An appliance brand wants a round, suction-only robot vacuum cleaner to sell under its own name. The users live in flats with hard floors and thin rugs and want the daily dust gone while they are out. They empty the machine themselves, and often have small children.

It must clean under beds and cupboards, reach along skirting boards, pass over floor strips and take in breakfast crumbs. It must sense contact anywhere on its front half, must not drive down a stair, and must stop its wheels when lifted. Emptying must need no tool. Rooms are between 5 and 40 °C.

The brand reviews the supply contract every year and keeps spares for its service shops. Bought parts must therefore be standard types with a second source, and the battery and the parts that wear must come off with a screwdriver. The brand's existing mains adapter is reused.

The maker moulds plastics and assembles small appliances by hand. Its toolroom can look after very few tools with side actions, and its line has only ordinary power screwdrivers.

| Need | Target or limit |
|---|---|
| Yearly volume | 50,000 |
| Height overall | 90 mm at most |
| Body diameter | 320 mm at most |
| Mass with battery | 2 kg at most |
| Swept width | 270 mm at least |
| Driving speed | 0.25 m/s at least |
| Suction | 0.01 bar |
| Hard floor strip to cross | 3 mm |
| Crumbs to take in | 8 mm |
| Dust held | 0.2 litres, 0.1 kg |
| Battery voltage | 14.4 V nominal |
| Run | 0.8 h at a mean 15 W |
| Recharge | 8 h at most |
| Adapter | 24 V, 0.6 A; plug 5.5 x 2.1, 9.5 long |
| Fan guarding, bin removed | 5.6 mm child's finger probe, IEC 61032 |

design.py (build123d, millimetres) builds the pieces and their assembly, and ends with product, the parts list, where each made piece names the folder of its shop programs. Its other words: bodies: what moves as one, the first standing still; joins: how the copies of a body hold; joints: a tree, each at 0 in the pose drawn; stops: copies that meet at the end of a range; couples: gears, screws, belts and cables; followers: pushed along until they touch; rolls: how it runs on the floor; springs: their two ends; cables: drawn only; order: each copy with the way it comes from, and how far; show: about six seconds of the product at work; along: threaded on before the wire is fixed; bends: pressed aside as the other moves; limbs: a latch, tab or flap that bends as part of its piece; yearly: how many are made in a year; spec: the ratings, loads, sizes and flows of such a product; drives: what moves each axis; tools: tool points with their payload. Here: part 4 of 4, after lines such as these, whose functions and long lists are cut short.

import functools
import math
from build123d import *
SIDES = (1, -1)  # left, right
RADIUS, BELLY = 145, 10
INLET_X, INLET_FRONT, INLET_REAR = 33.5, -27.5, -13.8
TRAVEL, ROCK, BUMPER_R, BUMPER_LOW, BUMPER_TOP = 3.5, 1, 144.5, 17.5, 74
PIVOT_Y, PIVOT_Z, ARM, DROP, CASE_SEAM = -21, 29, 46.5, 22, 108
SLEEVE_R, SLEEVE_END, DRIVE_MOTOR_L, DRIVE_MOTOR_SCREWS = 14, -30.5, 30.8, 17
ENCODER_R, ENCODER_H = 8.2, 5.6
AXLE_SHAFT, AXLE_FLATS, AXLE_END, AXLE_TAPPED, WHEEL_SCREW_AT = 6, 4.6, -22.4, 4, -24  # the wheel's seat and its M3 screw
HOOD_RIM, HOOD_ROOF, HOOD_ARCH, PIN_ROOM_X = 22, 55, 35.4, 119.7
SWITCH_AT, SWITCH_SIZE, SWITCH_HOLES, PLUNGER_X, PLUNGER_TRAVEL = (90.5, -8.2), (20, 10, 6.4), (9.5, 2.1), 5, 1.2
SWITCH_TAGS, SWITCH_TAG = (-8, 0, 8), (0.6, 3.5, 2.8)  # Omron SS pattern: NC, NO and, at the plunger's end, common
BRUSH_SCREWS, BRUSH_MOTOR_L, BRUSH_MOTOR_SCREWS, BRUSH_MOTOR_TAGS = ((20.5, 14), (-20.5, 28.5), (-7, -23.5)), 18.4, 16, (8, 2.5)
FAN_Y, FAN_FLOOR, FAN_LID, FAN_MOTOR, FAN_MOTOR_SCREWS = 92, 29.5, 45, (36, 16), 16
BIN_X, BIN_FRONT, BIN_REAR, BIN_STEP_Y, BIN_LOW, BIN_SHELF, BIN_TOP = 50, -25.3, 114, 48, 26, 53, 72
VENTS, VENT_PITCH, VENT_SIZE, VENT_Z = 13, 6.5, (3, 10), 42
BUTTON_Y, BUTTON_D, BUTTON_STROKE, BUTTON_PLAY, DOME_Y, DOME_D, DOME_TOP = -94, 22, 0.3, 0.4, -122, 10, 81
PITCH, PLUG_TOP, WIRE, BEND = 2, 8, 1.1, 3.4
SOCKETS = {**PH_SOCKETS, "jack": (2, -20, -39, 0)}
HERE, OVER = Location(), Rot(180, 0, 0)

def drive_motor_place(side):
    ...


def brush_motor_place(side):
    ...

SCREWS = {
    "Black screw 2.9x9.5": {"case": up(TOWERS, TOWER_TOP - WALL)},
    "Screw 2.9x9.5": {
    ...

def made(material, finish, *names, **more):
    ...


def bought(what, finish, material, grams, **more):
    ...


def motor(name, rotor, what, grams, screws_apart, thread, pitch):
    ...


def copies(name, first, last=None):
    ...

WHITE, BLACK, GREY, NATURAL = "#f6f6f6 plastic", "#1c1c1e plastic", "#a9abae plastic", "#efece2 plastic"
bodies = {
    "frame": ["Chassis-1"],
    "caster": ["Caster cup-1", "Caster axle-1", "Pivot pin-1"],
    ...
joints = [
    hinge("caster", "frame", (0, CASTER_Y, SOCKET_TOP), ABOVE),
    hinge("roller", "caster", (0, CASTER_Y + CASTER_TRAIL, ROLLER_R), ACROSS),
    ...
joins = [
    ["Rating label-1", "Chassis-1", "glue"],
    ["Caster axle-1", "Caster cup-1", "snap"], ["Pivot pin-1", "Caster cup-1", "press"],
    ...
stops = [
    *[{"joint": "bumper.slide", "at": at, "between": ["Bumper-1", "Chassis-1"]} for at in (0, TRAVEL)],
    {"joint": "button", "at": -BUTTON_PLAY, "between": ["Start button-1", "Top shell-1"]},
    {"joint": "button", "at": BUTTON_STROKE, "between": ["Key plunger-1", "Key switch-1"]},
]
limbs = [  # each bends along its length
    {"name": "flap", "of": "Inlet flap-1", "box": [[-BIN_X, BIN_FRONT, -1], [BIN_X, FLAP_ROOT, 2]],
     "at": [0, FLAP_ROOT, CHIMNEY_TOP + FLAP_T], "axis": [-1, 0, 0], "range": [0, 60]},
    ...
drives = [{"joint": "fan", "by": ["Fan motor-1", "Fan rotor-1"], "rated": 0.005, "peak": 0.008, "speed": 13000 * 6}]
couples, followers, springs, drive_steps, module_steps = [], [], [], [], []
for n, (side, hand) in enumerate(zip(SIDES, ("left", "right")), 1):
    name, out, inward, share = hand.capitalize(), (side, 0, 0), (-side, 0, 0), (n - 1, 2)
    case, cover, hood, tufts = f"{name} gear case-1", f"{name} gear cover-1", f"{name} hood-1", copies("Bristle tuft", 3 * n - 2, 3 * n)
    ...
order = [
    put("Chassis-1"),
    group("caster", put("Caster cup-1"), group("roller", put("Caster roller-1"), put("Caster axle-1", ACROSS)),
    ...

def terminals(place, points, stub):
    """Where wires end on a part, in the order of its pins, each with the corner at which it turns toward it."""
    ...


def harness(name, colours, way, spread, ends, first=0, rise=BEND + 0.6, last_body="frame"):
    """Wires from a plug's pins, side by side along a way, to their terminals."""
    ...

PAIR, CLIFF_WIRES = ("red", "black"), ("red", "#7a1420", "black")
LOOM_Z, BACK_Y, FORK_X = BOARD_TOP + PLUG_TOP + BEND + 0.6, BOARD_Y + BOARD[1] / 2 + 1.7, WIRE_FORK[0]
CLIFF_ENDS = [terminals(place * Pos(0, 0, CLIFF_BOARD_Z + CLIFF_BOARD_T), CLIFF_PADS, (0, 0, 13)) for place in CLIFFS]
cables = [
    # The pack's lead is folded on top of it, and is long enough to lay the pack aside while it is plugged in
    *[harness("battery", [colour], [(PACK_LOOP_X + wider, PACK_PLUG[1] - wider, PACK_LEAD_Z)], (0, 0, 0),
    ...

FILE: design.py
for side, hand, cliff_ends in zip(SIDES, ("left", "right"), CLIFF_ENDS[1:]):
    # The right motor lies the other way round, and so does its socket: pin for pin, both leads reach the same motor terminals; only the drop switch's two are swapped
    y = SOCKETS[f"{hand} wheel"][2] - side * PITCH
    encoder = terminals(drive_motor_place(side), [(ENCODER_R, PITCH * (2 - pin), -DRIVE_MOTOR_L - ENCODER_H) for pin in range(5)], (0, 0, -4.5))
    tags = [(side * (SWITCH_AT[0] + x), SWITCH_AT[1] + (SWITCH_SIZE[1] + SWITCH_TAG[1]) / 2, HOOD_ROOF + (SWITCH_SIZE[2] + SWITCH_TAG[2]) / 2)
            for x in SWITCH_TAGS[::2]]
    cables += [
        *harness(
            f"{hand} wheel", ("red", "black", "orange", "#5a3a8c", "yellow"),
            [(side * 63, y, LOOM_Z), (side * 63, y, 60), (side * 60, -23.6, 45)], (0, side * PITCH, 0), encoder,
            last_body=f"{hand} arm"),
        *[harness(f"{hand} wheel", ["green"], [(tag[0], y + side * PITCH * (pin - 2), LOOM_Z)], (0, 0, 0),
                  terminals(HERE, [tag], (0, 0, LOOM_Z - tag[2])), pin)[0] for pin, tag in zip((6, 5)[::side], tags)],
        # The brush motors are poled opposite ways
        *harness(f"{hand} brush", PAIR, [], (0, 0, 0),
                 terminals(brush_motor_place(side), [(x * BRUSH_MOTOR_TAGS[0], 0, -BRUSH_MOTOR_L - BRUSH_MOTOR_TAGS[1]) for x in (-side, side)],
                           (0, 0, -10))),
        *harness(f"{hand} cliff", CLIFF_WIRES, [(side * 96, -62, LOOM_Z), (side * 121, -48, 46)], (-side * 0.8, 1.2, 0), cliff_ends),
    ]

product = {
    "name": "Robot vacuum cleaner",
    "yearly": 50000,
    "pieces": {
        **made("ABS", WHITE, "Chassis", "Top shell", "Lid", "Battery hatch", "Scraper plate", "Bumper", "Bumper strip", "Brush hub"),
        **made("ABS", "#d98528 plastic", "Inlet throat"),
        **made("ABS", GREY, "Left gear case", "Right gear case", "Left gear cover", "Right gear cover", "Wheel hub"),
        **made("ABS", BLACK, "Caster cup", "Cliff baffle", "Left hood", "Right hood", "Left brush case",
               "Right brush case", "Left brush cover", "Right brush cover"),
        **made("ABS", "#55585c plastic", "Volute", "Volute cover", "Impeller", "Impeller shroud"),
        **made("ABS", "clear", "Dust bin", "Bin lid", "Flap keeper"),
        **made("PP", "#d98528 plastic", "Filter frame"),
        **made("PC", "#15151a plastic", "Cliff window", "Receiver dome"),
        **made("PC", "#d6d9dc plastic", "Start button"),
        **made("acetal (POM)", NATURAL, "Fast gear", "Axle gear", "Brush gear"),
        **made("acetal (POM)", BLACK, "Caster roller", "Bumper lever"),
        **made("PA6", "#e6dcc0 plastic", "Slow gear", "Drive pinion", "Brush pinion"),
        **made("TPE", "#202022 rubber", "Tyre", "Scraper blade"),
        **made("TPE", WHITE, "Side brush"),
        **made("silicone", "#6b3c12 rubber", "Inlet flap"),
        **made("silicone", "#e8e8e8 rubber", "Bin seal"),
        **made("foam", "#303030 rubber", "Fan gasket", "Inlet gasket", "Battery pad"),
        **made("felt", "#d8d8d8 plastic", "Felt washer"),
        **made("PET", "aluminium", "Rating label"),
        **made("cold-heading steel C10C", "zinc steel", "Axle",
               threads=[{"male": False, "d": 3, "pitch": 0.5, "from": [0, 0, AXLE_END], "to": [0, 0, AXLE_END + AXLE_TAPPED]}]),
        **made("cold-heading steel C10C", "zinc steel", "Pivot pin"),
        **made("spring steel", "steel", "Arm spring", "Bumper spring"),
        **made("FR4", "#1c4a8c plastic", "Main board"),
        **made("FR4", "green plastic", "Key board", "Jack board", "Cliff board"),
        **motor("Drive motor", "Drive rotor", "DC motor 370 with knurled shaft and Hall encoder, 12 V 1.5 W 5600 rpm",
                (52, 2.5), DRIVE_MOTOR_SCREWS, 3, 0.5),
        **motor("Brush motor", "Brush rotor", "DC motor 310 with knurled shaft, 12 V 0.8 W 7000 rpm", (28, 0.6), BRUSH_MOTOR_SCREWS, 2, 0.4),
        **motor("Fan motor", "Fan rotor", "brushless motor 3616 with driver, 14.4 V 9 W 13000 rpm", (68, 0.6), FAN_MOTOR_SCREWS, 2, 0.4),
        "Battery": bought("NiMH battery pack 12 x AA, 14.4 V 1000 mAh, with thermistor and resettable fuse", "#2f8f4e plastic", "steel", 260),
        "Drop switch": bought("microswitch 20 x 10, 30 V 1 A", BLACK, "PA6", 1.8),
        "Drop plunger": bought("microswitch 20 x 10, 30 V 1 A", "red plastic", "PA6", 0.1),
        "Key switch": bought("tactile switch 6 x 6 x 5", BLACK, "PA6", 0.2),
        "Key plunger": bought("tactile switch 6 x 6 x 5", BLACK, "PA6", 0.05),
        "Power switch": {"bought": "SWITCH rocker"},
        "Light barrier": bought("slotted photo-interrupter ITR9608", BLACK, "PC", 0.7),
        "Infrared emitter": bought("infrared LED 3 mm, 940 nm, 1.2 V 0.025 W", "#8890b0 plastic", "PC", 0.1),
        "Phototransistor": bought("phototransistor 3 mm, 940 nm", BLACK, "PC", 0.1),
        "Remote receiver": bought("top-view infrared receiver IRM-H638T, 38 kHz, 5 V", BLACK, "PC", 0.1),
        "Charging jack": bought("board DC jack 5.5 x 2.1, 24 V 2 A", BLACK, "PA6", 1.5),
        **{f"{half} {pins}-way": bought(f"JST PH {half.lower()} {pins}-way, 2 A", NATURAL, "PA6", 0.07 * pins)
           for half in ("Socket", "Plug") for pins in (2, 3, 6, 7)},
        **{f"{half} XH 2-way": bought(f"JST XH {half.lower()} 2-way, 3 A", NATURAL, "PA6", 0.2) for half in ("Socket", "Plug")},
        "HEPA filter": bought("pleated HEPA filter 70 x 52 x 8 with foam rim", WHITE, "card", 7),
        "Filter rim": bought("pleated HEPA filter 70 x 52 x 8 with foam rim", "#303030 rubber", "foam", 0.3),
        "Filter mesh": bought("woven filter mesh 72 x 54", "#c8c8c8 plastic", "PP", 0.3),
        "Bristle tuft": bought("tuft of nylon bristles", "#ececf2 plastic", "PA6", 0.3, flexible=True),
        "Fan grommet": bought("rubber grommet 4 x 6 x 8.4", "black rubber", "rubber", 0.2),
        "Grommet sleeve": bought("flanged brass eyelet 3 x 4 x 4.8", "brass", "brass", 0.35),
        "Axle bush": bought("sintered bronze bush 4 x 7 x 8", "bronze", "sintered bronze", 1.4),
        "Impeller hub": bought("knurled brass hub 2 x 4 x 6", "brass", "brass", 0.5),
        "End bush": bought("flanged sintered bronze bush 3 x 6 x 2.5", "bronze", "sintered bronze", 0.5),
        "Brush bush": bought("flanged sintered bronze bush 7 x 9 x 6", "bronze", "sintered bronze", 1.2),
        "Arm pin": {"bought": "ISO2338 4x8"},
        "Short gear pin": {"bought": "ISO2338 2x12"},
        "Long gear pin": {"bought": "ISO2338 2x14"},
        "Caster axle": {"bought": "ISO2338 2x22"},
        "Thrust washer": {"bought": "NYLON M3"},
        "Washer": {"bought": "ISO7089 M3"},
        "Axle clip": {"bought": "DIN6799 3.2"},
        # All M2 and M3 screws have a nylon locking patch
        **{name: {"bought": name.replace("Screw", "ISO7045" if "M" in name else "TAPPING")} for name in SCREWS if name.startswith("Screw")},
        "Black screw 2.9x9.5": {"bought": "TAPPING 2.9x9.5", "finish": "blackened steel"},
    },
    "bodies": bodies,
    "joins": joins,
    "joints": joints,
    "stops": stops,
    "couples": couples,
    "followers": followers,
    "springs": springs,
    "drives": drives,
    "limbs": limbs,
    "bends": [[tuft, "Scraper blade-1"] for tuft in copies("Bristle tuft", 1, 6)],
    "rolls": {"along": [0, -1, 0], "wheels": [["left wheel", "Tyre-1"], ["right wheel", "Tyre-2"], ["roller", "Caster roller-1"]]},
    "tools": [{"on": "Dust bin-1", "at": [0, BIN_STEP_Y / 2, BIN_LOW + 10], "payload_kg": 0.1}],  # the dust that the bin carries
    "cables": cables,
    "order": order,
    "show": [
        {"move": {"button": BUTTON_STROKE}, "seconds": 0.3},
        {"move": {"button": 0, "flap": 60}, "seconds": 0.3},
        {"move": {"roll": 300, "left brush": 1440, "right brush": 1440, "fan": 3600}, "seconds": 2, "steady": True},
        {"move": {"bumper.slide": 0.6, "bumper.turn": ROCK}, "seconds": 0.25},
        {"move": {"bumper.slide": TRAVEL, "bumper.turn": 0}, "seconds": 0.25},
        {"move": {"bumper.slide": 0, "caster": 180}, "seconds": 0.6},
        {"move": {"roll": 100, "left brush": 2520, "right brush": 2520, "fan": 6480}, "seconds": 1.6, "steady": True},
        {"move": {"left arm": DROP, "right arm": DROP, "flap": 0}, "seconds": 1},
    ],
    "spec": {
        "size": [None, None, 80], "grams": 1750, "volts": 14.4, "watts": 15, "run_hours": 0.8,  # the mass is an estimate
        # The fan blows into the case and cools it; the air leaves round the bumper as well as by the slots
        "flows": [{"of": "air", "bar": 0.01, "in": [0, (INLET_FRONT + INLET_REAR) / 2, BELLY + 2],
                   "out": [0, RADIUS - 3, VENT_Z], "open": {"flap": 60}}],
    },
}
